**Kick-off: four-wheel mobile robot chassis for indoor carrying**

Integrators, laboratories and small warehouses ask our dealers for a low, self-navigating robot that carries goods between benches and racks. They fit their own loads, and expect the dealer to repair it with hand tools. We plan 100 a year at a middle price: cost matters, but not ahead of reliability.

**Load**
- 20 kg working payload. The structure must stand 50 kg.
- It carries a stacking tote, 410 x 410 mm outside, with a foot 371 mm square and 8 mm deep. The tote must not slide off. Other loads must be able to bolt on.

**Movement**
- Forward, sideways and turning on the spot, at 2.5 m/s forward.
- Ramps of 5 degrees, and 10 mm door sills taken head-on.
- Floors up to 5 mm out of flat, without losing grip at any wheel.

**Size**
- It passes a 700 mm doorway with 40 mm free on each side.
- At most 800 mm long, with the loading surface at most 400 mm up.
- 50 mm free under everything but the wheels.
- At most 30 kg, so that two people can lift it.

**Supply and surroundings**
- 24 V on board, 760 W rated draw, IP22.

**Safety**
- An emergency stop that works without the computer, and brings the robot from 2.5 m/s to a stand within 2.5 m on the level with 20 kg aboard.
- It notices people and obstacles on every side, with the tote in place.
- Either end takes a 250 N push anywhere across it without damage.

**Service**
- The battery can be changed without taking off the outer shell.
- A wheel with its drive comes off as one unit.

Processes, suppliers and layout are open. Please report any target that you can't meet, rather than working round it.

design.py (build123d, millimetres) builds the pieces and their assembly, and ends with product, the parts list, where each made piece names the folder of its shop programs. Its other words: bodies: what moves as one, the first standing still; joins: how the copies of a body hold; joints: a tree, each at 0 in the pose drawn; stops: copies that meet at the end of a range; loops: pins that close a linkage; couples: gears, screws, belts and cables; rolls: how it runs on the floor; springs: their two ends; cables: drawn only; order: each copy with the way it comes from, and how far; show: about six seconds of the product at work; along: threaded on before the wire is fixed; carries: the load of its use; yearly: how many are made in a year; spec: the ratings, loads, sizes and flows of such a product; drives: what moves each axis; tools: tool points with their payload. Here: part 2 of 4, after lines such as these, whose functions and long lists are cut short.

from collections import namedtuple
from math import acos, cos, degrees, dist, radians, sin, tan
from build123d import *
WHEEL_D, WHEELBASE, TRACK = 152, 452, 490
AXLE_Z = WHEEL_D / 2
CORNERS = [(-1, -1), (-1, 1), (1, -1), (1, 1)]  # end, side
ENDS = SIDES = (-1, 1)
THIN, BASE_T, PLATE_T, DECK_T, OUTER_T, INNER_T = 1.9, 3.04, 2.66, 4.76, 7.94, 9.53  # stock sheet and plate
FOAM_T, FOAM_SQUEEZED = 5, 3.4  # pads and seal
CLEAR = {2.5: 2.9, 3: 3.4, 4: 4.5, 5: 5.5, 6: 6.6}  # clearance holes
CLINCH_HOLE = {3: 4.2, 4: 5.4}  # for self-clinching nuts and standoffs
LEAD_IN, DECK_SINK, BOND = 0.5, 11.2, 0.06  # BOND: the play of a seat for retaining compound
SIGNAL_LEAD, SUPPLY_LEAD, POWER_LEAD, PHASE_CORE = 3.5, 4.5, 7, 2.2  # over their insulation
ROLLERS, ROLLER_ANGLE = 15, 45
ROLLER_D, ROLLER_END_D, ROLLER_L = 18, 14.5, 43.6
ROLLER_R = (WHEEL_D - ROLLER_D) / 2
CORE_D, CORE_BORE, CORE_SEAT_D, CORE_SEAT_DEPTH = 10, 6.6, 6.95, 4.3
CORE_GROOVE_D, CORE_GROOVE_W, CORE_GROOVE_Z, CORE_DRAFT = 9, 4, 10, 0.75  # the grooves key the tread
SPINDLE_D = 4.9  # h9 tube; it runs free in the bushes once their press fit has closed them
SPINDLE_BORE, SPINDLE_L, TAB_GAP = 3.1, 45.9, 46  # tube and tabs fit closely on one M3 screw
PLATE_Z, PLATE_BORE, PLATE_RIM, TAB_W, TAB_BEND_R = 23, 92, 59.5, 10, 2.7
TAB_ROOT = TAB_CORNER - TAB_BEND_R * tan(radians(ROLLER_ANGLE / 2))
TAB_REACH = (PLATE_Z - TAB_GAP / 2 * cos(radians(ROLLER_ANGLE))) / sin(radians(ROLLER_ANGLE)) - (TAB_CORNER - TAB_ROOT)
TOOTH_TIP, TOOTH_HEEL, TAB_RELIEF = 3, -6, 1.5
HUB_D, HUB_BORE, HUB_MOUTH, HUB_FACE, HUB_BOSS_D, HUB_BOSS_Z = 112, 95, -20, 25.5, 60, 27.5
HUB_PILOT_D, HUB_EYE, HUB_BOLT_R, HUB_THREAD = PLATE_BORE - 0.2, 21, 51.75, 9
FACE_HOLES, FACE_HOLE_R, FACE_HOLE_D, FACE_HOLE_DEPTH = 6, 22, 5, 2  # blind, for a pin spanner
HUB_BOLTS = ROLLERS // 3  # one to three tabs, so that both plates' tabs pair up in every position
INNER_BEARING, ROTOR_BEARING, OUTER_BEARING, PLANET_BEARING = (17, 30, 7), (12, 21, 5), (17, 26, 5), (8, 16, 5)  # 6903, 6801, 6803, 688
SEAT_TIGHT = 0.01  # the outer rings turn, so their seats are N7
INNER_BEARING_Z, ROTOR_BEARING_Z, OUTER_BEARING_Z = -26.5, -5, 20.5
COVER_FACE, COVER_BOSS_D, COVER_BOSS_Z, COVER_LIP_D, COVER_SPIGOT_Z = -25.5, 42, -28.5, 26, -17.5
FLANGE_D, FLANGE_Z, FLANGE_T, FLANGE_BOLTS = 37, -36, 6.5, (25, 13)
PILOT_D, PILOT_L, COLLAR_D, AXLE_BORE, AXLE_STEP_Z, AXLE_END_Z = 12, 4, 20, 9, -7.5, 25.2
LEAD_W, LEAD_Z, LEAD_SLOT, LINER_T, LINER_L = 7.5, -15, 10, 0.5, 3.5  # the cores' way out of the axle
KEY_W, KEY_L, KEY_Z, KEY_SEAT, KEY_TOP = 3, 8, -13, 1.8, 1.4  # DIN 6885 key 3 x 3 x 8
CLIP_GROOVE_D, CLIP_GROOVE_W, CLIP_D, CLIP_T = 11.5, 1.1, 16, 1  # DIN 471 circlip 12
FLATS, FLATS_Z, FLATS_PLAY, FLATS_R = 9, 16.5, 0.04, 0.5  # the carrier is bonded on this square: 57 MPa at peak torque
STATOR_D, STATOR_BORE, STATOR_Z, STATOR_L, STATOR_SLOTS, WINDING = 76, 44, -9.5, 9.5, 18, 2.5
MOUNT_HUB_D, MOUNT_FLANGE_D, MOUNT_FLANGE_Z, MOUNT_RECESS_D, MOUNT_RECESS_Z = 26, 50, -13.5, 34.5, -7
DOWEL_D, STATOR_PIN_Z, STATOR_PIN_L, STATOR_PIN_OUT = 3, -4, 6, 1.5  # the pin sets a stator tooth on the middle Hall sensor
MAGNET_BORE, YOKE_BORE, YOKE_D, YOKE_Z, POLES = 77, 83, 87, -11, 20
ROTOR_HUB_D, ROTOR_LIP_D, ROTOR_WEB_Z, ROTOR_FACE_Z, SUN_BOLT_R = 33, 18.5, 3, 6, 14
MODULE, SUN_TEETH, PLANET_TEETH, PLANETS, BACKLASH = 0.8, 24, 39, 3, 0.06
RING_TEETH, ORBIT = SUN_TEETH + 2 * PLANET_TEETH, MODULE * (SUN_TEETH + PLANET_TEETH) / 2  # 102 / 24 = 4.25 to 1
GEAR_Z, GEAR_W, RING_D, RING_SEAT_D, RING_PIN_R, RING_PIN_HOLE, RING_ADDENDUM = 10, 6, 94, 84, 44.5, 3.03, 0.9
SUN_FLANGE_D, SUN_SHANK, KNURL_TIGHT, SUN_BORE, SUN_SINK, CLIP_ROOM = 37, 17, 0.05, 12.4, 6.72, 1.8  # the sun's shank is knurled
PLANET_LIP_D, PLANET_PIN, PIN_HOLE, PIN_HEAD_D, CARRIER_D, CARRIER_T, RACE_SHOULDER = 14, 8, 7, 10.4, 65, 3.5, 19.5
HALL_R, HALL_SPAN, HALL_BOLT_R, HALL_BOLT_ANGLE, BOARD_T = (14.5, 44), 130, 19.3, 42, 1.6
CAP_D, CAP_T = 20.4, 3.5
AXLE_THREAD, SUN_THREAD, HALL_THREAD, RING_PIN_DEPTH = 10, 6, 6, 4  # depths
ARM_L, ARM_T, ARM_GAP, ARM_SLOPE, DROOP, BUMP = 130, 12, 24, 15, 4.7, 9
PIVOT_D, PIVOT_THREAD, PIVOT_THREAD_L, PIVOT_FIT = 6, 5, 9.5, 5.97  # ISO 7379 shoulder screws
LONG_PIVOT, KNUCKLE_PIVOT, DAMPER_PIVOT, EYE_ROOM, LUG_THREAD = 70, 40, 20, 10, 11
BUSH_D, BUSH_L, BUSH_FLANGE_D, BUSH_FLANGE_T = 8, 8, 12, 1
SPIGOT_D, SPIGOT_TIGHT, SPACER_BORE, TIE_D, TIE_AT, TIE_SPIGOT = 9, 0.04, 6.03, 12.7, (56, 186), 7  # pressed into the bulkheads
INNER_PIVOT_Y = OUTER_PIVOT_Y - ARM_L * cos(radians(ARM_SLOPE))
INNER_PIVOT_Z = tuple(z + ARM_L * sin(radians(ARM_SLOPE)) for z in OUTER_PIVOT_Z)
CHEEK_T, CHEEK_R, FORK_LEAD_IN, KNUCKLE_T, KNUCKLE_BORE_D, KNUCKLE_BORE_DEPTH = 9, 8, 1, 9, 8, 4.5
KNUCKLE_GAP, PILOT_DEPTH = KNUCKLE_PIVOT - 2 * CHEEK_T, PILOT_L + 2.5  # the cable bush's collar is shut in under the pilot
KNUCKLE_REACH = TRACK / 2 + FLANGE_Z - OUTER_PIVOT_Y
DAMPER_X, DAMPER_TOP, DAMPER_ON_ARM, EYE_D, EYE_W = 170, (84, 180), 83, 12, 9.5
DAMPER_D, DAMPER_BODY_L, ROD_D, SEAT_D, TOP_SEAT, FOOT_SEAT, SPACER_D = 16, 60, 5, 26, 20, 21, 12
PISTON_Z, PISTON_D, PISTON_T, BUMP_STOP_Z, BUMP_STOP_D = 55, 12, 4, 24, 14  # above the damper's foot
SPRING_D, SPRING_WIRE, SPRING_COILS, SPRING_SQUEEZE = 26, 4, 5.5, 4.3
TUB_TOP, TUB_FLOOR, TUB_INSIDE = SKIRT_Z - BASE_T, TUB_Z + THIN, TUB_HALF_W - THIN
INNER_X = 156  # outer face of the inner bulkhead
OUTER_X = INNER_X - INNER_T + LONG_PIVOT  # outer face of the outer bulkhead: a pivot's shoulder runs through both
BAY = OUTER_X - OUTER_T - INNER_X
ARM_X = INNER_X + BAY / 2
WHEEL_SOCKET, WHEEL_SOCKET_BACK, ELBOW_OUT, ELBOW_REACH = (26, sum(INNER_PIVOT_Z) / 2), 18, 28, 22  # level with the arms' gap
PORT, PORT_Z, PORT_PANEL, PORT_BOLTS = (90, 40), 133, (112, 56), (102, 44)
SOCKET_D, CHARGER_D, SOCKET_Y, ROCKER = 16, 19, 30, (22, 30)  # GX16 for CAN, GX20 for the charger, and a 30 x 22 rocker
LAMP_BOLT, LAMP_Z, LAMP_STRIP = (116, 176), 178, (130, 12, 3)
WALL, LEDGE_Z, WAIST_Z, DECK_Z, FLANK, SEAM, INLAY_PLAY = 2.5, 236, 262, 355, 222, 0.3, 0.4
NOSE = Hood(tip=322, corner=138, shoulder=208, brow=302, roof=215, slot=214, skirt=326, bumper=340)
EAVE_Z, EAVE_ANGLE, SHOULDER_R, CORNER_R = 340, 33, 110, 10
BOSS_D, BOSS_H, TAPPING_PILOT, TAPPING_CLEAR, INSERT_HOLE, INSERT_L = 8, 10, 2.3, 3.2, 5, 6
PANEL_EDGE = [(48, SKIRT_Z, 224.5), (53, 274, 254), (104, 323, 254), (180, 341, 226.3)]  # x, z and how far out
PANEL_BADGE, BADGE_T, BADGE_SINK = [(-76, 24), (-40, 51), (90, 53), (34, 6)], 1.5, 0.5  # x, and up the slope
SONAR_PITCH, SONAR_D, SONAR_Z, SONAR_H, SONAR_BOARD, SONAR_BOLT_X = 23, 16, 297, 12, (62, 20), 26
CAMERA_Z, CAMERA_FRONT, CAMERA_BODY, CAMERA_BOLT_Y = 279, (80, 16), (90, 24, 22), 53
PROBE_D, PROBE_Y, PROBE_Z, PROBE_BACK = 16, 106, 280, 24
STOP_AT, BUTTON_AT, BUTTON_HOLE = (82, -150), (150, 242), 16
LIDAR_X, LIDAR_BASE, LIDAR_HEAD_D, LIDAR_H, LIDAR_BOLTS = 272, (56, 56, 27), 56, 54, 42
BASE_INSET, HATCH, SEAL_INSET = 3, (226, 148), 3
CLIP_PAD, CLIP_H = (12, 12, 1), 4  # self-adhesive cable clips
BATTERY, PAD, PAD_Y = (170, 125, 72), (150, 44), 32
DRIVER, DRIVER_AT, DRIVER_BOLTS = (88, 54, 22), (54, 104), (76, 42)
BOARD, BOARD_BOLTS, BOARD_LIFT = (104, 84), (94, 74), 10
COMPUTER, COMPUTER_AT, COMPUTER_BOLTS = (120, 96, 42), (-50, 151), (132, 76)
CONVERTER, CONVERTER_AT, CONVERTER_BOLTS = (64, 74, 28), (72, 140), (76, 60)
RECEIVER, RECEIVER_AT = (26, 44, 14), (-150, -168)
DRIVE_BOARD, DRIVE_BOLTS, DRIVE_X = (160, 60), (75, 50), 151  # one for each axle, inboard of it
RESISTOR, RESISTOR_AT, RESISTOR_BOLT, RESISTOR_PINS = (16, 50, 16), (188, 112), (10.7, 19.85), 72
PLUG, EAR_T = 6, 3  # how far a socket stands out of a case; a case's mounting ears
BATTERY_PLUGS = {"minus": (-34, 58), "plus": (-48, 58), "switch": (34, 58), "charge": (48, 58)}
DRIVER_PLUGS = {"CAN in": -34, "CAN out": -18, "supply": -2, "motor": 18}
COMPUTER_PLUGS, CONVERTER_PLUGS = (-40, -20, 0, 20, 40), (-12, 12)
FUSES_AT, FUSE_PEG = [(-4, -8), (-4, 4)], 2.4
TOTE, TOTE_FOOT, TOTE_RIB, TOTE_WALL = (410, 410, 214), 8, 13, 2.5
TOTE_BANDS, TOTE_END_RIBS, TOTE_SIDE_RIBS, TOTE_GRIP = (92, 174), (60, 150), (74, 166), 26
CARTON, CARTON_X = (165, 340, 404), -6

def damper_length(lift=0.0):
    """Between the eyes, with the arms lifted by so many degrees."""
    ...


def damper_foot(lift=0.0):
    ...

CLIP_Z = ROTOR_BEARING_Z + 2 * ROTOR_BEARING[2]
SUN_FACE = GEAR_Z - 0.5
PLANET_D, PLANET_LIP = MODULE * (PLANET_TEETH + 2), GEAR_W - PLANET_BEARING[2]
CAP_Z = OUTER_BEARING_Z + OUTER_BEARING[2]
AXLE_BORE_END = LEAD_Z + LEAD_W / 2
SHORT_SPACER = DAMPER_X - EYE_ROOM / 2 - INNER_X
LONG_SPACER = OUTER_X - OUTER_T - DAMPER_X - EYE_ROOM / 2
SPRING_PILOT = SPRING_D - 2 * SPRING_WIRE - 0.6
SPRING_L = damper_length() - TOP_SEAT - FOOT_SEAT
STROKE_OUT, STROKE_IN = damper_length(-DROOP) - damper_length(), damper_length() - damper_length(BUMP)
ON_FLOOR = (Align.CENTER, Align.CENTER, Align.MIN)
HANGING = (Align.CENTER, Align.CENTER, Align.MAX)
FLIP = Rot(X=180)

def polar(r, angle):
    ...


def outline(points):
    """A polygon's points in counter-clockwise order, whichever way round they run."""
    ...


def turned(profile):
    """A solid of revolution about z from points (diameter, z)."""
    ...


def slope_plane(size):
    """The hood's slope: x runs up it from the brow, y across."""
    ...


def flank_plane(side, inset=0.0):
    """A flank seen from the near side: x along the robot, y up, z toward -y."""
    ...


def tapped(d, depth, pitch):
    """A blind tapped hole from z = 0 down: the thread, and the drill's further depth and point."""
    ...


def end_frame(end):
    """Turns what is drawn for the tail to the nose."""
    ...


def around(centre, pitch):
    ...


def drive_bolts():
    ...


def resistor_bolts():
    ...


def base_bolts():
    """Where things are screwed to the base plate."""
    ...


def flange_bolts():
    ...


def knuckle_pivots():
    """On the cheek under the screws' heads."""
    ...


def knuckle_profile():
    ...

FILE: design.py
def make_knuckle():  # drawn with the face for the axle's flange at z = 0
    with BuildPart() as knuckle:
        with BuildSketch(Plane.XZ):
            add(knuckle_profile())
        extrude(amount=KNUCKLE_PIVOT / 2, both=True)
        with BuildSketch(Plane.YZ):
            tip = -KNUCKLE_REACH - CHEEK_R
            fork = [(KNUCKLE_GAP / 2, -KNUCKLE_T), (KNUCKLE_GAP / 2, tip + FORK_LEAD_IN), (KNUCKLE_GAP / 2 + FORK_LEAD_IN, tip)]
            Polygon(*outline(fork + [(-y, z) for y, z in fork[::-1]]), align=None)
        extrude(amount=ARM_GAP, both=True, mode=Mode.SUBTRACT)
        CounterSinkHole(PILOT_D / 2, PILOT_D / 2 + LEAD_IN, PILOT_DEPTH, 90)
        Hole(AXLE_BORE / 2)
        with Locations(Pos(Z=-KNUCKLE_T) * Rot(X=180)), Locations(*flange_bolts()):
            CounterBoreHole(CLEAR[4] / 2, KNUCKLE_BORE_D / 2, KNUCKLE_BORE_DEPTH)
        with Locations(*knuckle_pivots()):
            CounterSinkHole(PIVOT_D / 2, PIVOT_D / 2 + LEAD_IN, counter_sink_angle=90)
    return knuckle.part


def spigot_profile(depth, shoulder):
    """From the tip of a spigot, so deep in a bulkhead, to the shoulder at z = 0."""
    c, d = 0.3, SPIGOT_D + SPIGOT_TIGHT
    return [(d - 2 * c, -depth), (d, c - depth), (d, 0), (shoulder, 0)]


def spacer_profile(length, wall):
    """The outside from the spigot's tip to the face for the damper's eye, and the bore back."""
    c = 0.3
    outside = [*spigot_profile(wall, SPACER_D), (SPACER_D, length - LEAD_IN), (SPACER_D - 2 * LEAD_IN, length)]
    return outside, [(SPACER_BORE + 2 * c, length), (SPACER_BORE, length - c), (SPACER_BORE, c - wall), (SPACER_BORE + 2 * c, -wall)]


def make_short_spacer():
    outside, inside = spacer_profile(SHORT_SPACER, INNER_T)
    with BuildPart() as spacer:
        add(turned(outside + inside))
    return spacer.part


def make_long_spacer():
    outside, inside = spacer_profile(LONG_SPACER, OUTER_T)
    with BuildPart() as spacer:
        add(turned(outside + inside))
    return spacer.part


def make_tie_post():  # two of them dowel a pair of bulkheads together
    end = [(0, -TIE_SPIGOT), *spigot_profile(TIE_SPIGOT, TIE_D)]
    with BuildPart() as post:
        add(turned(end + [(d, BAY - z) for d, z in end[::-1]]))
    return post.part


def make_spring():
    with BuildPart() as spring:
        Cylinder(SPRING_D / 2, SPRING_L, align=ON_FLOOR)
        Hole(SPRING_D / 2 - SPRING_WIRE)
    return spring.part


def damper_eye(z):
    with BuildPart(mode=Mode.PRIVATE) as eye:
        with Locations((0, 0, z)):
            Cylinder(EYE_D / 2, EYE_W, rotation=(0, 90, 0))
    return eye.part


def make_damper_body():  # both parts are drawn with the foot's eye at the origin and z up the damper
    top = damper_length()
    low, high, foot = PISTON_Z - STROKE_OUT, PISTON_Z + PISTON_T + STROKE_IN + 4, top - DAMPER_BODY_L
    with BuildPart() as body:
        add(turned([(ROD_D + 0.1, foot), (DAMPER_D, foot), (DAMPER_D, top - 10), (8, top - 8), (8, top), (0, top), (0, high), (PISTON_D + 0.1, high),
                    (PISTON_D + 0.1, low), (ROD_D + 0.1, low)]))
        add(damper_eye(top))
        with Locations((0, 0, top)):
            Cylinder(PIVOT_D / 2 + 0.02, SEAT_D, rotation=(0, 90, 0), mode=Mode.SUBTRACT)
    return body.part


def make_damper_rod():
    with BuildPart() as rod:
        add(turned([(0, 0), (8, 0), (8, FOOT_SEAT - 5), (SEAT_D, FOOT_SEAT - 2), (SEAT_D, FOOT_SEAT), (SPRING_PILOT, FOOT_SEAT),
                    (SPRING_PILOT, BUMP_STOP_Z), (ROD_D, BUMP_STOP_Z),
                    (ROD_D, PISTON_Z), (PISTON_D, PISTON_Z), (PISTON_D, PISTON_Z + PISTON_T), (0, PISTON_Z + PISTON_T)]))
        add(damper_eye(0))
        Cylinder(PIVOT_D / 2 + 0.02, SEAT_D, rotation=(0, 90, 0), mode=Mode.SUBTRACT)
    return rod.part


def make_bump_stop():  # it meets the damper's body at full bump
    height = damper_length(BUMP) - DAMPER_BODY_L - BUMP_STOP_Z
    with BuildPart() as stop:
        add(turned([(ROD_D, 0), (BUMP_STOP_D, 0), (BUMP_STOP_D, height - 3), (BUMP_STOP_D - 3, height), (ROD_D, height)]))
        Box(BUMP_STOP_D, ROD_D - 1.2, height, align=(Align.MIN, Align.CENTER, Align.MIN), mode=Mode.SUBTRACT)
    return stop.part


def make_preload_collar():  # it bears on the spring at z = 0
    with BuildPart() as collar:
        add(turned([(DAMPER_D, 0), (SEAT_D, 0), (SEAT_D, 4.5), (SEAT_D - 1, 5), (DAMPER_D, 5)]))
        with PolarLocations(SEAT_D / 2 + 0.5, 12):
            Cylinder(1.5, 12, mode=Mode.SUBTRACT)
    return collar.part


def flanged_bush(bore, d, length, flange):  # its flange stands on z = 0
    bore, d, tip = bore + 0.04, d + 0.03, BUSH_FLANGE_T - length
    return turned([(bore, BUSH_FLANGE_T), (flange, BUSH_FLANGE_T), (flange, 0), (d, 0), (d, tip + LEAD_IN), (d - LEAD_IN, tip), (bore, tip)])


# ---------------------------------------------------------------- wheels

def tooth_points():
    """One tooth's flat part: heel, tip, the ends of its tab's root, and the two ends of the relief's arc."""
    inner, outer = ROLLER_R - TAB_W / 2, ROLLER_R + TAB_W / 2
    relief = TAB_ROOT - TAB_RELIEF
    return polar(PLATE_RIM, TOOTH_HEEL), (outer, TAB_ROOT - TOOTH_TIP), (outer, TAB_ROOT), (inner, TAB_ROOT), (inner,
        relief), ((PLATE_RIM ** 2 - relief ** 2) ** 0.5, relief)


def hub_bolts():
    return [polar(HUB_BOLT_R, 360 / HUB_BOLTS * (k + 0.5)) for k in range(HUB_BOLTS)]


def plate_blank():
    """The plate without its tabs."""
    heel, tip, root_out, root_in, relief_out, relief_in = tooth_points()
    with BuildSketch(mode=Mode.PRIVATE) as tooth:
        with BuildLine():
            Polyline(relief_in, (PLATE_RIM - 5, 0), heel, tip, root_out, root_in, relief_out)
            SagittaArc(relief_out, relief_in, dist(relief_out, relief_in) / 2)
        make_face()
    with BuildSketch(mode=Mode.PRIVATE) as blank:
        Circle(PLATE_RIM)
        with PolarLocations(0, ROLLERS):
            add(tooth.sketch)
        Circle(PLATE_BORE / 2, mode=Mode.SUBTRACT)
        with Locations(*hub_bolts()):
            Circle(CLEAR[3] / 2, mode=Mode.SUBTRACT)
    return blank.sketch


def plate_tab():
    """A tab, bent down square to its roller."""
    hinge = Axis((0, TAB_ROOT, PLATE_Z - TAB_BEND_R), (-1, 0, 0))
    with BuildPart(mode=Mode.PRIVATE) as tab:
        with BuildSketch(Plane.XZ.offset(-TAB_ROOT)):
            with Locations((ROLLER_R, PLATE_Z + PLATE_T / 2)):
                Rectangle(TAB_W, PLATE_T)
        revolve(axis=hinge, revolution_arc=ROLLER_ANGLE)
        with BuildSketch(roller_frame(1) * Pos(Z=TAB_GAP / 2)):
            Rectangle(TAB_W, TAB_REACH, align=(Align.CENTER, Align.MAX))
            Circle(TAB_W / 2)
            Circle(SPINDLE_BORE / 2, mode=Mode.SUBTRACT)
        extrude(amount=PLATE_T)
    return tab.part


def roller_frame(hand, k=0):
    return Rot(Z=k * 360 / ROLLERS) * Pos(X=ROLLER_R) * Rot(X=-hand * ROLLER_ANGLE)


def make_right_wheel_plate():
    with BuildPart() as plate:
        with BuildSketch(Plane.XY.offset(PLATE_Z)):
            add(plate_blank())
        extrude(amount=PLATE_T)
        with PolarLocations(0, ROLLERS):
            add(plate_tab())
    return plate.part


def make_left_wheel_plate():
    with BuildPart() as plate:
        add(make_right_wheel_plate())
        mirror(about=Plane.XZ, mode=Mode.REPLACE)
    return plate.part


def core_profile():
    half, c, seat, width = ROLLER_L / 2, 0.3, CORE_SEAT_D, CORE_SEAT_DEPTH
    near, far = CORE_GROOVE_Z - CORE_GROOVE_W / 2, CORE_GROOVE_Z + CORE_GROOVE_W / 2
    top = [(CORE_D, near), (CORE_GROOVE_D, near + 0.5), (CORE_GROOVE_D, far - 0.5), (CORE_D, far), (CORE_D, half),
           (seat + 2 * c, half), (seat, half - c), (seat, half - width + 0.2), (CORE_BORE, half - width)]
    waist = CORE_BORE - 2 * (half - width) * tan(radians(CORE_DRAFT))
    return top + [(waist, 0)] + [(d, -z) for d, z in top[::-1]]


def make_roller_core():
    with BuildPart() as core:
        add(turned(core_profile()))
    return core.part


def roller_barrel():
    """The barrel whose outline, set at 45 degrees, lies on the wheel's circle."""
    with BuildPart(mode=Mode.PRIVATE) as barrel:
        with BuildSketch(Plane.XZ):
            with BuildLine():
                ThreePointArc((ROLLER_END_D / 2, -ROLLER_L / 2), (ROLLER_D / 2, 0), (ROLLER_END_D / 2, ROLLER_L / 2))
                Polyline((ROLLER_END_D / 2, ROLLER_L / 2), (0, ROLLER_L / 2), (0, -ROLLER_L / 2), (ROLLER_END_D / 2, -ROLLER_L / 2))
            make_face()
        revolve(axis=Axis.Z)
    return barrel.part


def make_roller_tread():
    with BuildPart() as tread:
        add(roller_barrel())
        add(make_roller_core(), mode=Mode.SUBTRACT)
        Hole(CORE_GROOVE_D / 2 - 0.5)
    return tread.part


def spindle_profile():
    """One end of the tube."""
    half, c, d = SPINDLE_L / 2, 0.3, SPINDLE_D
    return [(SPINDLE_BORE, half), (d - 2 * c, half), (d, half - c)]


def make_roller_spindle():
    end = spindle_profile()
    with BuildPart() as spindle:
        add(turned(end + [(d, -z) for d, z in end[::-1]]))
    return spindle.part


def hub_profile():
    """The outside from the mouth to the eye, and the inside back to the mouth."""
    c, seat, width = LEAD_IN, OUTER_BEARING[1] - SEAT_TIGHT, OUTER_BEARING[2]
    outside = [(HUB_D - 2 * c, HUB_MOUTH), (HUB_D, HUB_MOUTH + c), (HUB_D, PLATE_Z - c), (HUB_D - 2 * c, PLATE_Z), (HUB_PILOT_D, PLATE_Z),
               (HUB_PILOT_D, HUB_FACE - 0.6),
               (HUB_PILOT_D - 1.2, HUB_FACE), (HUB_BOSS_D + 2, HUB_FACE), (HUB_BOSS_D - 2, HUB_BOSS_Z)]
    inside = [(HUB_EYE, HUB_BOSS_Z), (HUB_EYE, OUTER_BEARING_Z + width), (seat, OUTER_BEARING_Z + width), (seat, OUTER_BEARING_Z + c),
              (seat + 2 * c, OUTER_BEARING_Z),
              (RING_SEAT_D, OUTER_BEARING_Z), (RING_SEAT_D, GEAR_Z + GEAR_W), (RING_D, GEAR_Z + GEAR_W), (RING_D, GEAR_Z), (HUB_BORE, GEAR_Z - 1),
              (HUB_BORE, HUB_MOUTH + c), (HUB_BORE + 2 * c, HUB_MOUTH)]
    return outside, inside


def ring_pins():
    return [polar(RING_PIN_R, angle) for angle in (0, 180)]


def face_holes():
    return [polar(FACE_HOLE_R, 360 / FACE_HOLES * (k + 0.5)) for k in range(FACE_HOLES)]


def drilled(d, depth):
    """A blind hole from z = 0 down, with the drill's point."""
    return turned([(0, 0), (d, 0), (d, -depth), (0, -depth - 0.3 * d)])


def make_hub():
    outside, inside = hub_profile()
    with BuildPart() as hub:
        add(turned(outside + inside))
        with Locations(Pos(Z=PLATE_Z), Pos(Z=HUB_MOUTH) * Rot(X=180)), Locations(*hub_bolts()):
            add(tapped(3, HUB_THREAD, 0.5), mode=Mode.SUBTRACT)
        with Locations(Pos(Z=GEAR_Z + GEAR_W) * Rot(X=180)), Locations(*ring_pins()):
            add(drilled(DOWEL_D, RING_PIN_DEPTH), mode=Mode.SUBTRACT)
        with Locations(Pos(Z=HUB_BOSS_Z)), Locations(*face_holes()):
            add(drilled(FACE_HOLE_D, FACE_HOLE_DEPTH), mode=Mode.SUBTRACT)
    return hub.part


def cover_profile():
    c, seat, width = LEAD_IN, INNER_BEARING[1] - SEAT_TIGHT, INNER_BEARING[2]
    spigot, floor = HUB_BORE - 0.06, INNER_BEARING_Z + width
    outside = [(COVER_BOSS_D - 4, COVER_BOSS_Z), (COVER_BOSS_D + 2, COVER_FACE), (HUB_PILOT_D - 1.2, COVER_FACE), (HUB_PILOT_D, COVER_FACE + 0.6),
               (HUB_PILOT_D, -PLATE_Z),
               (HUB_D, -PLATE_Z), (HUB_D, HUB_MOUTH), (spigot, HUB_MOUTH), (spigot, COVER_SPIGOT_Z - c), (spigot - 2 * c, COVER_SPIGOT_Z)]
    inside = [(HUB_BORE - 5, COVER_SPIGOT_Z), (HUB_BORE - 5, floor), (seat + 2 * c, floor), (seat, floor - c), (seat, INNER_BEARING_Z),
              (COVER_LIP_D, INNER_BEARING_Z), (COVER_LIP_D, COVER_BOSS_Z)]
    return outside, inside


def make_hub_cover():
    outside, inside = cover_profile()
    with BuildPart() as cover:
        add(turned(outside + inside))
        with Locations(*hub_bolts()):
            Hole(CLEAR[3] / 2)
    return cover.part


def axle_profile():
    """The outside from the pilot to the tip."""
    c, big, small = LEAD_IN, INNER_BEARING[0], ROTOR_BEARING[0]
    pilot, back = PILOT_D - 0.04, FLANGE_Z + FLANGE_T
    return [(pilot - 2 * c, FLANGE_Z - PILOT_L), (pilot, FLANGE_Z - PILOT_L + c), (pilot, FLANGE_Z), (FLANGE_D, FLANGE_Z), (FLANGE_D, back - c),
            (FLANGE_D - 2 * c, back),
            (COLLAR_D, back), (COLLAR_D, INNER_BEARING_Z), (big, INNER_BEARING_Z), (big, AXLE_STEP_Z - c), (big - 2 * c, AXLE_STEP_Z),
            (small, AXLE_STEP_Z), (small, AXLE_END_Z - c), (small - 2 * c, AXLE_END_Z)]


def lead_slot(length):
    """The cores' way, seen from x, which points down in the robot. It runs so far inboard from the end of the axle's bore."""
    with BuildSketch(Plane.YZ, mode=Mode.PRIVATE) as slot:
        with Locations((0, AXLE_BORE_END - length / 2)):
            SlotOverall(length, LEAD_W, rotation=90)
    return slot.sketch


def axle_key_slot():
    with BuildSketch(Plane.YZ.offset(KEY_SEAT - INNER_BEARING[0] / 2), mode=Mode.PRIVATE) as slot:
        with Locations((0, KEY_Z)):
            SlotOverall(KEY_L, KEY_W, rotation=90)
    return slot.sketch


def make_axle():
    seat = INNER_BEARING[0]
    with BuildPart() as axle:
        add(turned([(0, AXLE_BORE_END + 0.3 * AXLE_BORE), (AXLE_BORE, AXLE_BORE_END), (AXLE_BORE, FLANGE_Z - PILOT_L), *axle_profile(),
                    (0, AXLE_END_Z)]))
        with Locations((0, 0, CLIP_Z)):
            add(turned([(CLIP_GROOVE_D, 0), (seat, 0), (seat, CLIP_GROOVE_W), (CLIP_GROOVE_D, CLIP_GROOVE_W)]), mode=Mode.SUBTRACT)
        with Locations((0, 0, AXLE_END_Z)):
            add(tapped(5, AXLE_THREAD, 0.8), mode=Mode.SUBTRACT)
        with Locations(Pos(Z=FLANGE_Z) * Rot(X=180)), Locations(*flange_bolts()):
            Cylinder(4 / 2, FLANGE_T, align=HANGING, mode=Mode.SUBTRACT)
        extrude(lead_slot(LEAD_SLOT), amount=seat, mode=Mode.SUBTRACT)
        extrude(axle_key_slot(), amount=-KEY_W, mode=Mode.SUBTRACT)
        with BuildSketch(*[Plane.XZ.rotated((0, 0, 90 * k)) for k in range(4)]):
            Polygon((FLATS / 2, FLATS_Z), (seat, FLATS_Z), (seat, AXLE_END_Z), (FLATS / 2 - LEAD_IN, AXLE_END_Z), (FLATS / 2, AXLE_END_Z - LEAD_IN),
                    align=None)
        extrude(amount=seat, both=True, mode=Mode.SUBTRACT)
    return axle.part


def mount_profile():
    c, back, face = LEAD_IN, INNER_BEARING_Z + INNER_BEARING[2], STATOR_Z + STATOR_L
    seat = STATOR_BORE - BOND
    outside = [(COLLAR_D + 1, back), (COLLAR_D + 1, back + 0.3), (MOUNT_HUB_D, back + 0.3), (MOUNT_HUB_D, MOUNT_FLANGE_Z),
               (MOUNT_FLANGE_D, MOUNT_FLANGE_Z), (MOUNT_FLANGE_D, STATOR_Z),
               (seat, STATOR_Z), (seat, face - c), (seat - 2 * c, face)]
    inside = [(MOUNT_RECESS_D, face), (MOUNT_RECESS_D, MOUNT_RECESS_Z), (INNER_BEARING[0] + 0.03, MOUNT_RECESS_Z),
              (INNER_BEARING[0] + 0.03, back + 0.3), (INNER_BEARING[0] + 0.63, back)]
    return outside, inside


def hall_bolts():
    return [polar(HALL_BOLT_R, 180 + side * HALL_BOLT_ANGLE) for side in SIDES]


def stator_pin_plane():
    return Plane(origin=(-STATOR_BORE / 2, 0, STATOR_PIN_Z), z_dir=(-1, 0, 0))


def make_stator_mount():  # the cores' slot is open inboard, so that it slides onto the axle with its lead soldered on
    outside, inside = mount_profile()
    with BuildPart() as mount:
        add(turned(outside + inside))
        Box(INNER_BEARING[0] / 2 + KEY_TOP, KEY_W, 4 * PLATE_Z, align=(Align.MAX, Align.CENTER, Align.CENTER), mode=Mode.SUBTRACT)
        extrude(lead_slot(2 * LEAD_SLOT), amount=MOUNT_FLANGE_D, mode=Mode.SUBTRACT)
        with Locations(stator_pin_plane()):
            Cylinder(DOWEL_D / 2, STATOR_PIN_L, align=HANGING, mode=Mode.SUBTRACT)
        with Locations(Pos(Z=MOUNT_FLANGE_Z) * Rot(X=180)), Locations(*hall_bolts()):
            add(tapped(2.5, HALL_THREAD, 0.45), mode=Mode.SUBTRACT)
    return mount.part


def rotor_profile():
    c, seat, back = 0.3, ROTOR_BEARING[1] - SEAT_TIGHT, ROTOR_BEARING_Z - 1.2
    spigot = YOKE_BORE - BOND
    outside = [(ROTOR_HUB_D - 2 * c, back), (ROTOR_HUB_D, back + c), (ROTOR_HUB_D, ROTOR_WEB_Z), (spigot - 2 * c, ROTOR_WEB_Z),
               (spigot, ROTOR_WEB_Z + c), (spigot, ROTOR_FACE_Z - 1),
               (YOKE_D, ROTOR_FACE_Z - 1), (YOKE_D, ROTOR_FACE_Z)]
    inside = [(seat + 2 * c, ROTOR_FACE_Z), (seat, ROTOR_FACE_Z - c), (seat, ROTOR_BEARING_Z), (ROTOR_LIP_D, ROTOR_BEARING_Z), (ROTOR_LIP_D, back)]
    return outside, inside


def sun_bolts():
    return [polar(SUN_BOLT_R, 60 + 120 * k) for k in range(3)]


def make_rotor_hub():
    outside, inside = rotor_profile()
    with BuildPart() as rotor:
        add(turned(outside + inside))
        with Locations(Pos(Z=ROTOR_FACE_Z)), Locations(*sun_bolts()):
            add(tapped(3, SUN_THREAD, 0.5), mode=Mode.SUBTRACT)
    return rotor.part


def cap_profile():
    top = CAP_Z + CAP_T
    outside = [(RACE_SHOULDER, CAP_Z), (RACE_SHOULDER, CAP_Z + 0.5), (CAP_D, CAP_Z + 0.5), (CAP_D, top - LEAD_IN), (CAP_D - 2 * LEAD_IN, top)]
    return outside, [(DECK_SINK, top), (CLEAR[5], top - (DECK_SINK - CLEAR[5]) / 2), (CLEAR[5], CAP_Z)]


def make_axle_cap():
    outside, inside = cap_profile()
    with BuildPart() as cap:
        add(turned(outside + inside))
    return cap.part


def ring(bore, d, z0, z1):
    return turned([(bore, z0), (d, z0), (d, z1), (bore, z1)])


def rotor_spacer_profile():
    bore, nose, thickness = ROTOR_BEARING[0] + 0.1, ROTOR_BEARING[0] + 2.5, ROTOR_BEARING_Z - MOUNT_RECESS_Z
    return [(bore, 0), (COLLAR_D, 0), (COLLAR_D, 0.5), (nose, 0.5), (nose, thickness), (bore, thickness)]


def make_rotor_spacer():
    with BuildPart() as spacer:
        add(turned(rotor_spacer_profile()))
    return spacer.part


def make_stator():
    tooth = (STATOR_D + STATOR_BORE) / 4 + 0.7
    with BuildPart() as stator:
        with BuildSketch(Plane.XY.offset(STATOR_Z)):
            Circle(STATOR_D / 2)
            with PolarLocations(STATOR_D / 2, STATOR_SLOTS, start_angle=180 / STATOR_SLOTS):
                Rectangle(22, 1.6, mode=Mode.SUBTRACT)
            Circle(STATOR_BORE / 2, mode=Mode.SUBTRACT)
            with Locations((-STATOR_BORE / 2, 0)):  # notch under a tooth, for the pin
                Rectangle(2 * STATOR_PIN_OUT + 0.6, DOWEL_D + 0.05, mode=Mode.SUBTRACT)
        extrude(amount=STATOR_L)
        with BuildSketch(Plane.XY.offset(STATOR_Z - WINDING)):
            with PolarLocations(tooth, STATOR_SLOTS):
                Rectangle(9, 7.4)
        extrude(amount=STATOR_L + 2 * WINDING)
    return stator.part


def make_magnet_ring():
    with BuildPart() as magnets:
        add(ring(YOKE_BORE, YOKE_D, YOKE_Z, ROTOR_FACE_Z - 1))
        with BuildSketch(Plane.XY.offset(YOKE_Z)):
            with PolarLocations((MAGNET_BORE + YOKE_BORE) / 4 + 0.1, POLES):
                Rectangle((YOKE_BORE - MAGNET_BORE) / 2 + 0.2, 10)
        extrude(amount=STATOR_Z + STATOR_L + 1 - YOKE_Z)
    return magnets.part


def tooth_flank(teeth, addendum=1.0, dedendum=1.25, backlash=BACKLASH):
    """Radius and half angle of an involute tooth of 20 degrees, at its root, its pitch circle and its tip."""
    pitch = MODULE * teeth / 2
    pressure = lambda r: acos(min(1, pitch * cos(radians(20)) / r))
    involute = lambda r: degrees(tan(pressure(r)) - pressure(r))
    return [(r, 90 / teeth - degrees(backlash / 2 / pitch) + involute(pitch) - involute(r))
            for r in (pitch - MODULE * dedendum, pitch, pitch + MODULE * addendum)]


def gear_outline(teeth, **form):
    """The first tooth points along x."""
    root, _, tip = flank = tooth_flank(teeth, **form)
    with BuildLine(mode=Mode.PRIVATE) as tooth:
        for side in SIDES:
            ThreePointArc(*[polar(r, side * angle) for r, angle in flank])
        Line(*[polar(tip[0], side * tip[1]) for side in SIDES])
        Line(polar(*root), polar(root[0], 360 / teeth - root[1]))
    with BuildSketch(mode=Mode.PRIVATE) as gear:
        make_face([place * edge for place in PolarLocations(0, teeth).local_locations for edge in tooth.edges()])
    return gear.sketch

def sun_flange_profile():
    """The outside from the spigot to the face, and the inside back."""
    spigot, c, step = ROTOR_BEARING[1] - 0.04, 0.3, CLIP_Z + CLIP_ROOM
    outside = [(spigot - 2 * c, CLIP_Z), (spigot, CLIP_Z + c), (spigot, ROTOR_FACE_Z), (SUN_FLANGE_D, ROTOR_FACE_Z), (SUN_FLANGE_D, SUN_FACE)]
    return outside, [(SUN_SHANK, SUN_FACE), (SUN_SHANK, step), (ROTOR_LIP_D, step), (ROTOR_LIP_D, CLIP_Z)]


def make_sun_flange():
    outside, inside = sun_flange_profile()
    with BuildPart() as flange:
        add(turned(outside + inside))
        with Locations(Pos(Z=SUN_FACE)), Locations(*sun_bolts()):
            CounterSinkHole(CLEAR[3] / 2, SUN_SINK / 2, counter_sink_angle=90)
    return flange.part


def sun_shank_profile():
    shank, c, tip = SUN_SHANK + KNURL_TIGHT, 0.3, CLIP_Z + CLIP_ROOM
    return [(SUN_BORE, tip), (shank - 2 * c, tip), (shank, tip + c), (shank, SUN_FACE)]


def make_sun_gear():
    with BuildPart() as sun:
        with BuildSketch(Plane.XY.offset(SUN_FACE)):
            add(gear_outline(SUN_TEETH))
            Circle(SUN_BORE / 2, mode=Mode.SUBTRACT)
        extrude(amount=GEAR_Z + GEAR_W - SUN_FACE)
        add(turned([*sun_shank_profile(), (SUN_BORE, SUN_FACE)]))
    return sun.part


def planet_bore_profile():
    seat, c = PLANET_BEARING[1] - SEAT_TIGHT, 0.3
    return [(seat + 2 * c, GEAR_W), (seat, GEAR_W - c), (seat, PLANET_LIP), (PLANET_LIP_D, PLANET_LIP), (PLANET_LIP_D, 0)]


def make_planet():  # both ends of its teeth are chamfered, to slide into sun and ring
    with BuildPart() as planet:
        extrude(gear_outline(PLANET_TEETH), amount=GEAR_W)
        with Locations(Pos(Z=GEAR_W), FLIP):
            add(turned([(PLANET_D - 2 * LEAD_IN, 0), (PLANET_D + 2 * LEAD_IN, 0), (PLANET_D + 2 * LEAD_IN, -2 * LEAD_IN)]), mode=Mode.SUBTRACT)
        add(turned([(0, GEAR_W), *planet_bore_profile(), (0, 0)]), mode=Mode.SUBTRACT)
    return planet.part


def planet_pin_profile():
    """From the tip to the head's top at z = 0."""
    tip, shank, step = FLATS_Z + CARRIER_T - GEAR_Z, PIN_HOLE + KNURL_TIGHT, GEAR_W - 0.2
    return [(shank - LEAD_IN, tip), (shank, tip - LEAD_IN), (shank, step), (PLANET_PIN - LEAD_IN, step), (PLANET_PIN, step - LEAD_IN),
            (PLANET_PIN, PLANET_LIP), (PIN_HEAD_D, PLANET_LIP), (PIN_HEAD_D, 0)]


def make_planet_pin():  # knurled into the carrier, against which its head holds the bearing's inner ring
    profile = planet_pin_profile()
    with BuildPart() as pin:
        add(turned([(0, profile[0][1]), *profile, (0, 0)]))
    return pin.part


def planet_points():
    return [polar(ORBIT, k * 360 / PLANETS) for k in range(PLANETS)]


def carrier_profile():
    """From the tip of the hub bearing's seat to the rim."""
    seat, web = OUTER_BEARING[0], FLATS_Z + CARRIER_T
    return [(seat - 2 * LEAD_IN, AXLE_END_Z), (seat, AXLE_END_Z - LEAD_IN), (seat, OUTER_BEARING_Z), (RACE_SHOULDER, OUTER_BEARING_Z),
            (RACE_SHOULDER, web), (CARRIER_D, web), (CARRIER_D, FLATS_Z)]


def make_planet_carrier():
    with BuildPart() as carrier:
        add(turned([(0, AXLE_END_Z), *carrier_profile(), (0, FLATS_Z)]))
        with Locations(Pos(Z=GEAR_Z + GEAR_W)), Locations(*planet_points()), Locations(FLIP):
            Cylinder(PIN_HEAD_D / 2, FLATS_Z - GEAR_Z - GEAR_W, align=HANGING)
            CounterSinkHole(PIN_HOLE / 2, PIN_HOLE / 2 + 0.3, counter_sink_angle=90)
        with BuildSketch(Plane.XY.offset(FLATS_Z)):
            RectangleRounded(FLATS + FLATS_PLAY, FLATS + FLATS_PLAY, FLATS_R)
        extrude(amount=AXLE_END_Z - FLATS_Z, mode=Mode.SUBTRACT)
    return carrier.part


def ring_gear_profile():
    return [(RING_D - BOND - 2 * 0.3, GEAR_Z + GEAR_W), (RING_D - BOND, GEAR_Z + GEAR_W - 0.3), (RING_D - BOND, GEAR_Z)]


RING_GAPS = {"teeth": RING_TEETH, "addendum": 1.25, "dedendum": RING_ADDENDUM, "backlash": -BACKLASH}  # they are the teeth of a wheel


def make_ring_gear():
    with BuildPart() as gear:
        add(turned([(0, GEAR_Z + GEAR_W), *ring_gear_profile(), (0, GEAR_Z)]))
        with BuildSketch(Plane.XY.offset(GEAR_Z)):
            add(gear_outline(**RING_GAPS))
            with Locations(*ring_pins()):
                Circle(RING_PIN_HOLE / 2)
        extrude(amount=GEAR_W, mode=Mode.SUBTRACT)
    return gear.part


def hall_outline():
    with BuildSketch(mode=Mode.PRIVATE) as shape:
        Circle(HALL_R[1])
        Circle(HALL_R[0], mode=Mode.SUBTRACT)
        Polygon((0, 0), *[polar(3 * HALL_R[1], 180 + k * HALL_SPAN / 2) for k in (-1, 0, 1)], align=None, mode=Mode.INTERSECT)
    return shape.sketch


def make_hall_board():
    with BuildPart() as board:
        extrude(hall_outline(), amount=BOARD_T)
        with Locations(*hall_bolts()):
            Hole(2.7 / 2)
    return board.part


def make_axle_key():
    with BuildPart() as key:
        extrude(axle_key_slot(), amount=-KEY_W)
    return key.part


def make_circlip():  # DIN 471
    with BuildPart() as clip:
        add(ring(CLIP_GROOVE_D, CLIP_D, 0, CLIP_T))
        with Locations((CLIP_D / 2, 0)):
            Box(CLIP_D / 2, 2, 4 * CLIP_T, mode=Mode.SUBTRACT)
    return clip.part


# ---------------------------------------------------------------- standard parts

def screw(head, d, length, key, top, depth):
    """A head's profile over a shank, with a hexagon socket."""
    with BuildPart() as part:
        add(turned([(0, -length), (0.78 * d, -length), (d, 0.12 * d - length), *head, (0, top)]))
        with BuildSketch(Plane.XY.offset(top)):
            RegularPolygon(key / 2, 6, major_radius=False)
        extrude(amount=-depth, mode=Mode.SUBTRACT)
    return part.part


def button_screw(d, length):  # ISO 7380
    across, high, key = {2.5: (4.7, 1.3, 1.5), 3: (5.7, 1.65, 2), 4: (7.6, 2.2, 2.5), 5: (9.5, 2.75, 3), 6: (10.5, 3.3, 4)}[d]
    return screw([(d, 0), (across, 0), (across, 0.15 * high), (0.85 * across, 0.55 * high), (0.5 * across, high)], d, length, key, high, 0.6 * high)


def cap_screw(d, length):  # ISO 4762
    across, key = {3: (5.5, 2.5), 4: (7, 3), 6: (10, 5)}[d]
    return screw([(d, 0), (across, 0), (across, 0.9 * d), (0.9 * across, d)], d, length, key, d, 0.55 * d)


def sunk_screw(d, length):  # ISO 10642
    return screw([(d, -0.62 * d), (2.24 * d, 0)], d, length, {3: 2, 5: 3}[d], 0, 0.4 * d)


def pivot_screw(shoulder):  # ISO 7379
    head = [(PIVOT_THREAD, -shoulder), (PIVOT_FIT - 0.6, -shoulder), (PIVOT_FIT, 0.3 - shoulder), (PIVOT_FIT, 0), (10, 0), (10, 4), (9, 4.5)]
    return screw(head, PIVOT_THREAD, shoulder + PIVOT_THREAD_L, 3, 4.5, 2.5)


def hex_nut(d, across, high, collar=0.0):  # ISO 4032; with a collar for its nylon ring, ISO 7040; or a panel nut
    with BuildPart() as nut:
        with BuildSketch():
            RegularPolygon(across / 2, 6, major_radius=False)
        extrude(amount=high)
        if collar:
            with Locations((0, 0, high)):
                Cone(0.47 * across, 0.4 * across, collar, align=ON_FLOOR)
        Hole(d / 2)
    return nut.part


def tapping_screw():  # 2.9 x 9.5
    with BuildPart() as part:
        add(turned([(0, -9.5), (0.6, -9.5), (2.9, -7.2), (2.9, 0), (5.5, 0), (5.5, 1.4), (3.6, 2.4), (0, 2.4)]))
        with Locations((0, 0, 2.4)), PolarLocations(0, 2, angular_range=180):
            Box(3, 0.7, 1.4, align=HANGING, mode=Mode.SUBTRACT)
    return part.part


def inner_ring(size):
    bore, d, width = size
    land, c = bore + 0.32 * (d - bore), 0.05 * width
    return turned([(bore + 2 * c, 0), (land, 0), (land, width), (bore + 2 * c, width), (bore, width - c), (bore, c)])


def outer_ring(size):  # with its balls and seals
    bore, d, width = size
    seal, land, c = bore + 0.32 * (d - bore) + 0.2, d - 0.28 * (d - bore), 0.05 * width
    return turned([(land, 0), (d - 2 * c, 0), (d, c), (d, width - c), (d - 2 * c, width), (land, width), (land, width - 0.3), (seal, width - 0.3),
                   (seal, 0.3), (land, 0.3)])


def grommet(hole, bore, wall, lip=True):
    """Its flange stands on z = 0; the lip springs out behind the wall."""
    nose = [(bore, -wall - 2), (hole - 1, -wall - 2), (hole + 1.4, -wall - 0.3), (hole, -wall - 0.3), (hole, 0)]
    plain = [(bore, -wall), (hole - 0.8, -wall), (hole + 0.6, 1 - wall), (hole + 0.6, 0)]
    return turned([*(nose if lip else plain), (hole + 4, 0), (hole + 4, 1.5), (bore, 1.5)])


def make_hatch_trim():
    with BuildPart() as trim:
        for z, high, reach in ((-1, 1, 0.8), (0, BASE_T, 0), (BASE_T, 1, 4)):
            with BuildSketch(Plane.XY.offset(z)):
                RectangleRounded(HATCH[0] + 2 * reach, HATCH[1] + 2 * reach, CORNER_R + reach)
                RectangleRounded(HATCH[0] - 3, HATCH[1] - 3, CORNER_R - 1.5, mode=Mode.SUBTRACT)
            extrude(amount=high)
    return trim.part


def make_cable_bush():  # bonded on the lead's sheath; its collar takes the pull and seals the axle's bore
    spout, collar = AXLE_BORE - 0.1, PILOT_D + 0.4
    return turned([(POWER_LEAD, -KNUCKLE_T - 1), (spout, -KNUCKLE_T - 1), (spout, -PILOT_DEPTH), (collar, -PILOT_DEPTH), (collar, -PILOT_L),
                   (spout, -PILOT_L), (spout, 8), (POWER_LEAD, 8)])


def make_lead_sleeve():
    return ring(LEAD_W - 0.5, LEAD_W - 0.04, INNER_BEARING[0] / 2 + 0.2, MOUNT_HUB_D / 2 + 0.5)


def make_slot_liner():  # it keeps the cores off the edges of the axle's slot
    with BuildPart() as liner:
        with BuildSketch(Plane.YZ.offset(AXLE_BORE / 2 - LINER_T)):
            with Locations((0, AXLE_BORE_END - LEAD_SLOT / 2)):
                SlotOverall(LEAD_SLOT - BOND, LEAD_W - BOND, rotation=90)
                SlotOverall(LEAD_SLOT - 2 * LINER_T, LEAD_W - 2 * LINER_T, rotation=90, mode=Mode.SUBTRACT)
        extrude(amount=LINER_L)
    return liner.part


def make_cable_clip():  # the lead runs along x
    with BuildPart() as clip:
        Box(*CLIP_PAD, align=ON_FLOOR)
        Box(CLIP_PAD[0] / 2, SIGNAL_LEAD, CLIP_H, align=ON_FLOOR)
        with Locations((0, 0, CLIP_H)):
            Cylinder(SIGNAL_LEAD / 2 + 1, CLIP_PAD[0] / 2, rotation=(0, 90, 0))
            Cylinder(SIGNAL_LEAD / 2, CLIP_PAD[0], rotation=(0, 90, 0), mode=Mode.SUBTRACT)
            Box(CLIP_PAD[0], SIGNAL_LEAD - 1, CLIP_H, align=ON_FLOOR, mode=Mode.SUBTRACT)
    return clip.part


def dowel(d, length):  # ISO 2338, m6
    return turned([(0, 0), (0.8 * d, 0), (d + 0.01, 0.5), (d + 0.01, length - 0.5), (0.8 * d, length), (0, length)])


def clinch_nut(d):
    across, high = {3: (6.3, 1.5), 4: (7.9, 2)}[d]
    return turned([(d, -0.9), (CLINCH_HOLE[d], -0.9), (CLINCH_HOLE[d], 0), (across, 0), (across, high), (d, high)])


# ---------------------------------------------------------------- bought units; panel parts have their panel's face at z = 0

def make_can_socket():  # GX16 with four pins
    with BuildPart() as socket:
        add(turned([(0, -15), (9, -15), (9, -10), (SOCKET_D, -10), (SOCKET_D, 0), (19, 0), (19, 1.5), (15.5, 1.5), (15.5, 7), (13, 7), (13, 0),
                    (0, 0)]))
        with PolarLocations(3.5, 4):
            Cylinder(0.75, 6, align=ON_FLOOR)
    return socket.part


def make_charging_socket():  # GX20 with two sunk female contacts, so that neither plug fits the other socket
    with BuildPart() as socket:
        add(turned([(0, -15), (12, -15), (12, -10), (CHARGER_D, -10), (CHARGER_D, 0), (23, 0), (23, 1.5), (19.5, 1.5), (19.5, 8), (17, 8), (17, 0),
                    (14, 0), (14, 7), (0, 7)]))
        with Locations((0, 0, 7)), PolarLocations(3.5, 2):
            Hole(1.25, 7)
    return socket.part


def make_wheel_socket():
    with BuildPart() as socket:
        add(turned([(0, -WHEEL_SOCKET_BACK), (14, -WHEEL_SOCKET_BACK), (14, -15), (SOCKET_D, -15), (SOCKET_D, 0), (20, 0), (20, 2), (SOCKET_D, 2),
                    (SOCKET_D, 10), (0, 10)]))
    return socket.part


def make_wheel_plug():  # on its socket's axes; the lead leaves along x
    with BuildPart() as plug:
        add(turned([(SOCKET_D, 3), (20, 3), (20, 16), (SOCKET_D, 17), (SOCKET_D, ELBOW_OUT + 7), (12, ELBOW_OUT + 9), (0, ELBOW_OUT + 9), (0, 10),
                    (SOCKET_D, 10)]))
        with BuildSketch(Plane.YZ):
            with Locations((0, ELBOW_OUT)):
                Circle(POWER_LEAD / 2 + 3)
        extrude(amount=ELBOW_REACH)
    return plug.part


def make_brake_resistor():
    with BuildPart() as resistor:
        Box(*RESISTOR, align=ON_FLOOR)
        chamfer(resistor.edges().group_by(Axis.Z)[-1].filter_by(Axis.Y), 3)
        with BuildSketch():
            with Locations(*resistor_bolts()):
                Rectangle(7.6, 10)
                Circle(CLEAR[3] / 2, mode=Mode.SUBTRACT)
        extrude(amount=EAR_T)
        with Locations((0, 0, RESISTOR[2] / 2)):
            Cylinder(1.5, RESISTOR_PINS, rotation=(90, 0, 0))
    return resistor.part


def make_main_switch():
    with BuildPart() as switch:
        Box(ROCKER[0] + 3, ROCKER[1] + 3, 2, align=ON_FLOOR)
        with BuildSketch(Plane.YZ):
            Polygon((-12, 2), (12, 2), (12, 8), (0, 4.5), (-12, 4), align=None)
        extrude(amount=8.5, both=True)
        Box(*ROCKER, 20, align=HANGING)
        with Locations(*[(side * 5, 5, -20) for side in SIDES]):
            Box(0.8, 6.3, 8, align=HANGING)
        with BuildSketch(Plane.YZ):  # spring catches
            for side in SIDES:
                Polygon(*outline([(side * ROCKER[1] / 2, -THIN), (side * (ROCKER[1] / 2 + 0.6), -THIN), (side * ROCKER[1] / 2, -9)]), align=None)
        extrude(amount=4, both=True)
    return switch.part


def make_stop_button():
    return turned([(0, -28), (15, -28), (15, -12), (BUTTON_HOLE, -12), (BUTTON_HOLE, 0), (21, 0), (21, 3), (13, 4), (13, 9), (24, 10), (24, 15),
                   (19, 18), (0, 19)])


def make_power_button():
    return turned([(0, -24), (14, -24), (14, -12), (BUTTON_HOLE, -12), (BUTTON_HOLE, 0), (18, 0), (18, 1), (17, 1.6), (13, 1.6), (13, 1.2), (12, 1.2),
                   (12, 1.6), (0, 1.6)])


def make_probe():
    return turned([(0, -16), (PROBE_D - 1, -16), (PROBE_D - 1, -8), (PROBE_D + 1.4, -WALL - 0.3), (PROBE_D, -WALL - 0.3), (PROBE_D, 0),
                   (PROBE_D + 3, 0), (PROBE_D + 2, 1), (12, 1), (12, 0.6), (0, 0.6)])


def make_sonar():  # the board's front is at z = 0
    with BuildPart() as sonar:
        Box(*SONAR_BOARD, BOARD_T, align=HANGING)
        with GridLocations(SONAR_PITCH, 1, 2, 1):
            add(turned([(0, 0), (SONAR_D, 0), (SONAR_D, SONAR_H), (SONAR_D - 2, SONAR_H), (SONAR_D - 2, SONAR_H - 1), (0, SONAR_H - 1)]))
        Box(12, 6, 7, align=HANGING)
        with GridLocations(2 * SONAR_BOLT_X, 1, 2, 1):
            Hole(TAPPING_CLEAR / 2)
    return sonar.part


def make_camera():
    ears = WALL + BOSS_H
    with BuildPart() as camera:
        with BuildSketch():
            SlotOverall(*CAMERA_FRONT)
        extrude(amount=-WALL - 0.5)
        with BuildSketch(Plane.XY.offset(-WALL - 0.5)):
            RectangleRounded(*CAMERA_BODY[:2], 6)
        extrude(amount=-CAMERA_BODY[2])
        with BuildSketch(Plane.XY.offset(-ears)):
            SlotOverall(2 * CAMERA_BOLT_Y + 10, 10)
            with GridLocations(2 * CAMERA_BOLT_Y, 1, 2, 1):
                Circle(TAPPING_CLEAR / 2, mode=Mode.SUBTRACT)
        extrude(amount=-2)
        with GridLocations(25, 1, 3, 1):
            Hole(4.5, 0.8)
    return camera.part


def unit_threads(pitch):
    return [{"male": False, "d": 3, "pitch": 0.5, "from": [x, y, 0], "to": [x, y, 8]} for x, y in around((0, 0), pitch)]


def boxed_unit(size, pitch):
    """A case that stands on z = 0, with four M3 threads in its underside."""
    with BuildPart(mode=Mode.PRIVATE) as case:
        with BuildSketch():
            RectangleRounded(*size[:2], 3)
        extrude(amount=size[2])
        with Locations(*around((0, 0), pitch)):
            Cylinder(3 / 2, 8, align=ON_FLOOR, mode=Mode.SUBTRACT)
    return case.part


def ribbed_unit(size, pitch, fins):
    """A case that stands on z = 0, with cooling ribs on top and a mounting ear at each end."""
    with BuildPart(mode=Mode.PRIVATE) as case:
        with BuildSketch():
            RectangleRounded(*size[:2], 3)
        extrude(amount=size[2])
        with Locations((0, 0, size[2])), GridLocations(1, size[1] / (fins + 2), 1, fins):
            Box(size[0] - 30, size[1] / (fins + 2) / 2, 4, align=HANGING, mode=Mode.SUBTRACT)
        with BuildSketch():
            RectangleRounded(pitch[0] + 10, pitch[1] + 10, 3)
            with Locations(*around((0, 0), pitch)):
                Circle(CLEAR[3] / 2, mode=Mode.SUBTRACT)
        extrude(amount=EAR_T)
    return case.part


def make_lidar():
    with BuildPart() as lidar:
        add(boxed_unit(LIDAR_BASE, (LIDAR_BOLTS, LIDAR_BOLTS)))
        add(turned([(0, LIDAR_BASE[2]), (LIDAR_HEAD_D, LIDAR_BASE[2]), (LIDAR_HEAD_D, 34), (LIDAR_HEAD_D - 2, 35), (LIDAR_HEAD_D - 4, LIDAR_H - 2),
                    (LIDAR_HEAD_D - 8, LIDAR_H), (0, LIDAR_H)]))
        with Locations((-LIDAR_BASE[0] / 2, 0, 12)):
            Box(2 * PLUG, 14, 8)
    return lidar.part


def make_motor_driver():
    with BuildPart() as driver:
        add(boxed_unit(DRIVER, DRIVER_BOLTS))
        with Locations(*[(x, 0, DRIVER[2]) for name, x in DRIVER_PLUGS.items() if name != "motor"]):
            Box(10, 13, PLUG, align=ON_FLOOR)
        with Locations((DRIVER_PLUGS["motor"], 0, DRIVER[2])):
            Cylinder(6.5, PLUG, align=ON_FLOOR)  # round keyed socket for phases and Hall lines, with 80 mm free above it
    return driver.part


def make_computer():
    with BuildPart() as computer:
        add(ribbed_unit(COMPUTER, COMPUTER_BOLTS, fins=10))
        with Locations(*[(x, -COMPUTER[1] / 2, 20) for x in COMPUTER_PLUGS]):
            Box(14, 2 * PLUG, 10)
    return computer.part


def make_converter():
    with BuildPart() as converter:
        add(ribbed_unit(CONVERTER, CONVERTER_BOLTS, fins=7))
        with Locations(*[(x, -CONVERTER[1] / 2, 20) for x in CONVERTER_PLUGS]):
            Box(14, 2 * PLUG, 10)
    return converter.part


def make_receiver():
    with BuildPart() as receiver:
        Box(*RECEIVER, align=ON_FLOOR)
        chamfer(receiver.edges().group_by(Axis.Z)[-1], 1.5)
    return receiver.part


def make_battery():
    with BuildPart() as battery:
        Box(*BATTERY, align=ON_FLOOR)
        fillet(battery.edges().filter_by(Axis.X), 6)
        with Locations(*[(BATTERY[0] / 2, y, z) for y, z in BATTERY_PLUGS.values()]):
            Box(2 * PLUG, 12, 10)
    return battery.part


def make_lamp_strip():
    with BuildPart() as strip:
        Box(*LAMP_STRIP[:2], LAMP_STRIP[2] / 2, align=ON_FLOOR)
        with GridLocations(14, 1, 9, 1):
            Box(5, 5, LAMP_STRIP[2], align=ON_FLOOR)
    return strip.part


def circuit_board(size, bolts):
    with BuildPart(mode=Mode.PRIVATE) as board:
        with BuildSketch():
            RectangleRounded(*size, 3)
            with Locations(*bolts):
                Circle(3.2 / 2, mode=Mode.SUBTRACT)
        extrude(amount=BOARD_T)
    return board.part


def make_controller_board():
    with BuildPart() as board:
        add(circuit_board(BOARD, around((0, 0), BOARD_BOLTS)))
    return board.part


def make_power_board():
    with BuildPart() as board:
        add(circuit_board(BOARD, around((0, 0), BOARD_BOLTS)))
        with Locations(*FUSES_AT):
            Hole(FUSE_PEG / 2)
    return board.part


def make_drive_board():
    with BuildPart() as board:
        add(circuit_board(DRIVE_BOARD, drive_bolts()))
    return board.part


def make_tote():
    length, width, height = TOTE
    with BuildPart() as tote:
        with Locations((0, 0, TOTE_FOOT)):
            Box(length, width, height - TOTE_FOOT, align=ON_FLOOR)
        fillet(tote.edges().filter_by(Axis.Z), 6)
        Box(length - 3 * TOTE_RIB, width - 3 * TOTE_RIB, TOTE_FOOT, align=ON_FLOOR)
        with Locations((0, 0, TOTE_FOOT + TOTE_WALL)):
            Box(length - 2 * (TOTE_RIB + TOTE_WALL), width - 2 * (TOTE_RIB + TOTE_WALL), height, align=ON_FLOOR, mode=Mode.SUBTRACT)
        for quarter in range(4):  # the fields between the ribs; two faces have a grip
            ribs = TOTE_SIDE_RIBS if quarter % 2 else TOTE_END_RIBS
            lines = [-length / 2 + TOTE_RIB + 2, -ribs[1], -ribs[0], ribs[0], ribs[1], length / 2 - TOTE_RIB - 2]
            with BuildSketch(Plane(Rot(Z=90 * quarter) * Plane.XZ.offset(width / 2).location)):
                for k, (a, b) in enumerate(zip(lines, lines[1:])):
                    levels = [TOTE_FOOT, *TOTE_BANDS, height]
                    if k in (0, 4):
                        levels = [TOTE_FOOT, 22, 37, *TOTE_BANDS, 188, 201, height]
                    if k == 2 and not quarter % 2:
                        levels = [TOTE_FOOT, height - TOTE_GRIP]
                    for low, high in zip(levels, levels[1:]):
                        with Locations(((a + b) / 2, (low + high) / 2)):
                            Rectangle(b - a - 3, high - low - 4)
            extrude(amount=-TOTE_RIB, mode=Mode.SUBTRACT)
    return tote.part


def make_carton():
    with BuildPart() as carton:
        Box(*CARTON, align=ON_FLOOR)
        fillet(carton.edges(), 3)
    return carton.part


# ---------------------------------------------------------------- where each copy stands

def facing(origin, normal):
    return Plane(origin=origin, z_dir=normal).location


def wheel_frame(end, side):
    return Plane(origin=(end * WHEELBASE / 2, side * TRACK / 2, AXLE_Z), x_dir=(0, 0, -1), z_dir=(0, side, 0)).location


def arm_frame(end, side, level):
    along = Vector(0, side * cos(radians(ARM_SLOPE)), -sin(radians(ARM_SLOPE)))
    return Plane(origin=(end * ARM_X, side * INNER_PIVOT_Y, INNER_PIVOT_Z[level]), x_dir=(end, 0, 0), z_dir=Vector(end, 0, 0).cross(along)).location


def damper_frame(end, side):
    y, z = damper_foot()
    return Plane(origin=(end * DAMPER_X, side * y, z), x_dir=(end, 0, 0), z_dir=(0, side * (DAMPER_TOP[0] - y), DAMPER_TOP[1] - z)).location


def bulkhead_frame(end, face):
    """For what is drawn flat and lies against a bulkhead's face at that distance from the middle."""
    return Plane(origin=(end * face, 0, 0), x_dir=(0, end, 0), z_dir=(end, 0, 0)).location


def on_wheels(*places):
    return [wheel * place for wheel in WHEELS for place in places]


def on_rollers(*places):
    return [wheel * roller_frame(hand, k) * place for wheel, hand in zip(WHEELS, HANDS) for k in range(ROLLERS) for place in places]


def under_base(use):
    return [Pos(x, y, TUB_TOP) * FLIP for x, y in base_bolts()[use]]


WHEELS = [wheel_frame(*corner) for corner in CORNERS]
HANDS = [end * side for end, side in CORNERS]  # like hands lie on the diagonals
ARMS = [[arm_frame(*corner, level) for corner in CORNERS] for level in (0, 1)]
DAMPERS = [damper_frame(*corner) for corner in CORNERS]
KNUCKLES = [wheel * Pos(Z=FLANGE_Z) * Rot(Z=90 + 90 * hand) for wheel, hand in zip(WHEELS, HANDS)]
INNER_BULKHEADS = [bulkhead_frame(end, INNER_X - INNER_T) for end in ENDS]
OUTER_BULKHEADS = [bulkhead_frame(end, OUTER_X - OUTER_T) for end in ENDS]
FRONT, REAR = (bulkhead_frame(end, OUTER_X) for end in ENDS)
HALVES = [end_frame(end) for end in ENDS]
NEAR_AND_FAR = [Location(), Rot(Z=180)]
HOOD_SLOPE = HALVES[0] * slope_plane(NOSE).location
INLAYS = [HOOD_SLOPE * Pos(Z=-BADGE_SINK), HOOD_SLOPE * Pos(Z=BADGE_T - BADGE_SINK) * FLIP]
CAMERA = Plane(origin=(-NOSE.tip, 0, CAMERA_Z), x_dir=(0, 1, 0), z_dir=(-1, 0, 0)).location
SONARS = [turn * Plane.XZ.offset(PANEL_EDGE[1][2] - SONAR_H).location * Pos(Y=SONAR_Z) for turn in NEAR_AND_FAR]
POWER_BUTTON = flank_plane(-1).location * Pos(*BUTTON_AT)
SOCKETS = [REAR * Pos(side * SOCKET_Y, PORT_Z, THIN) for side in SIDES]
BOARD_Z = TUB_TOP + BOARD_LIFT
BATTERY_Z = TUB_FLOOR + FOAM_SQUEEZED
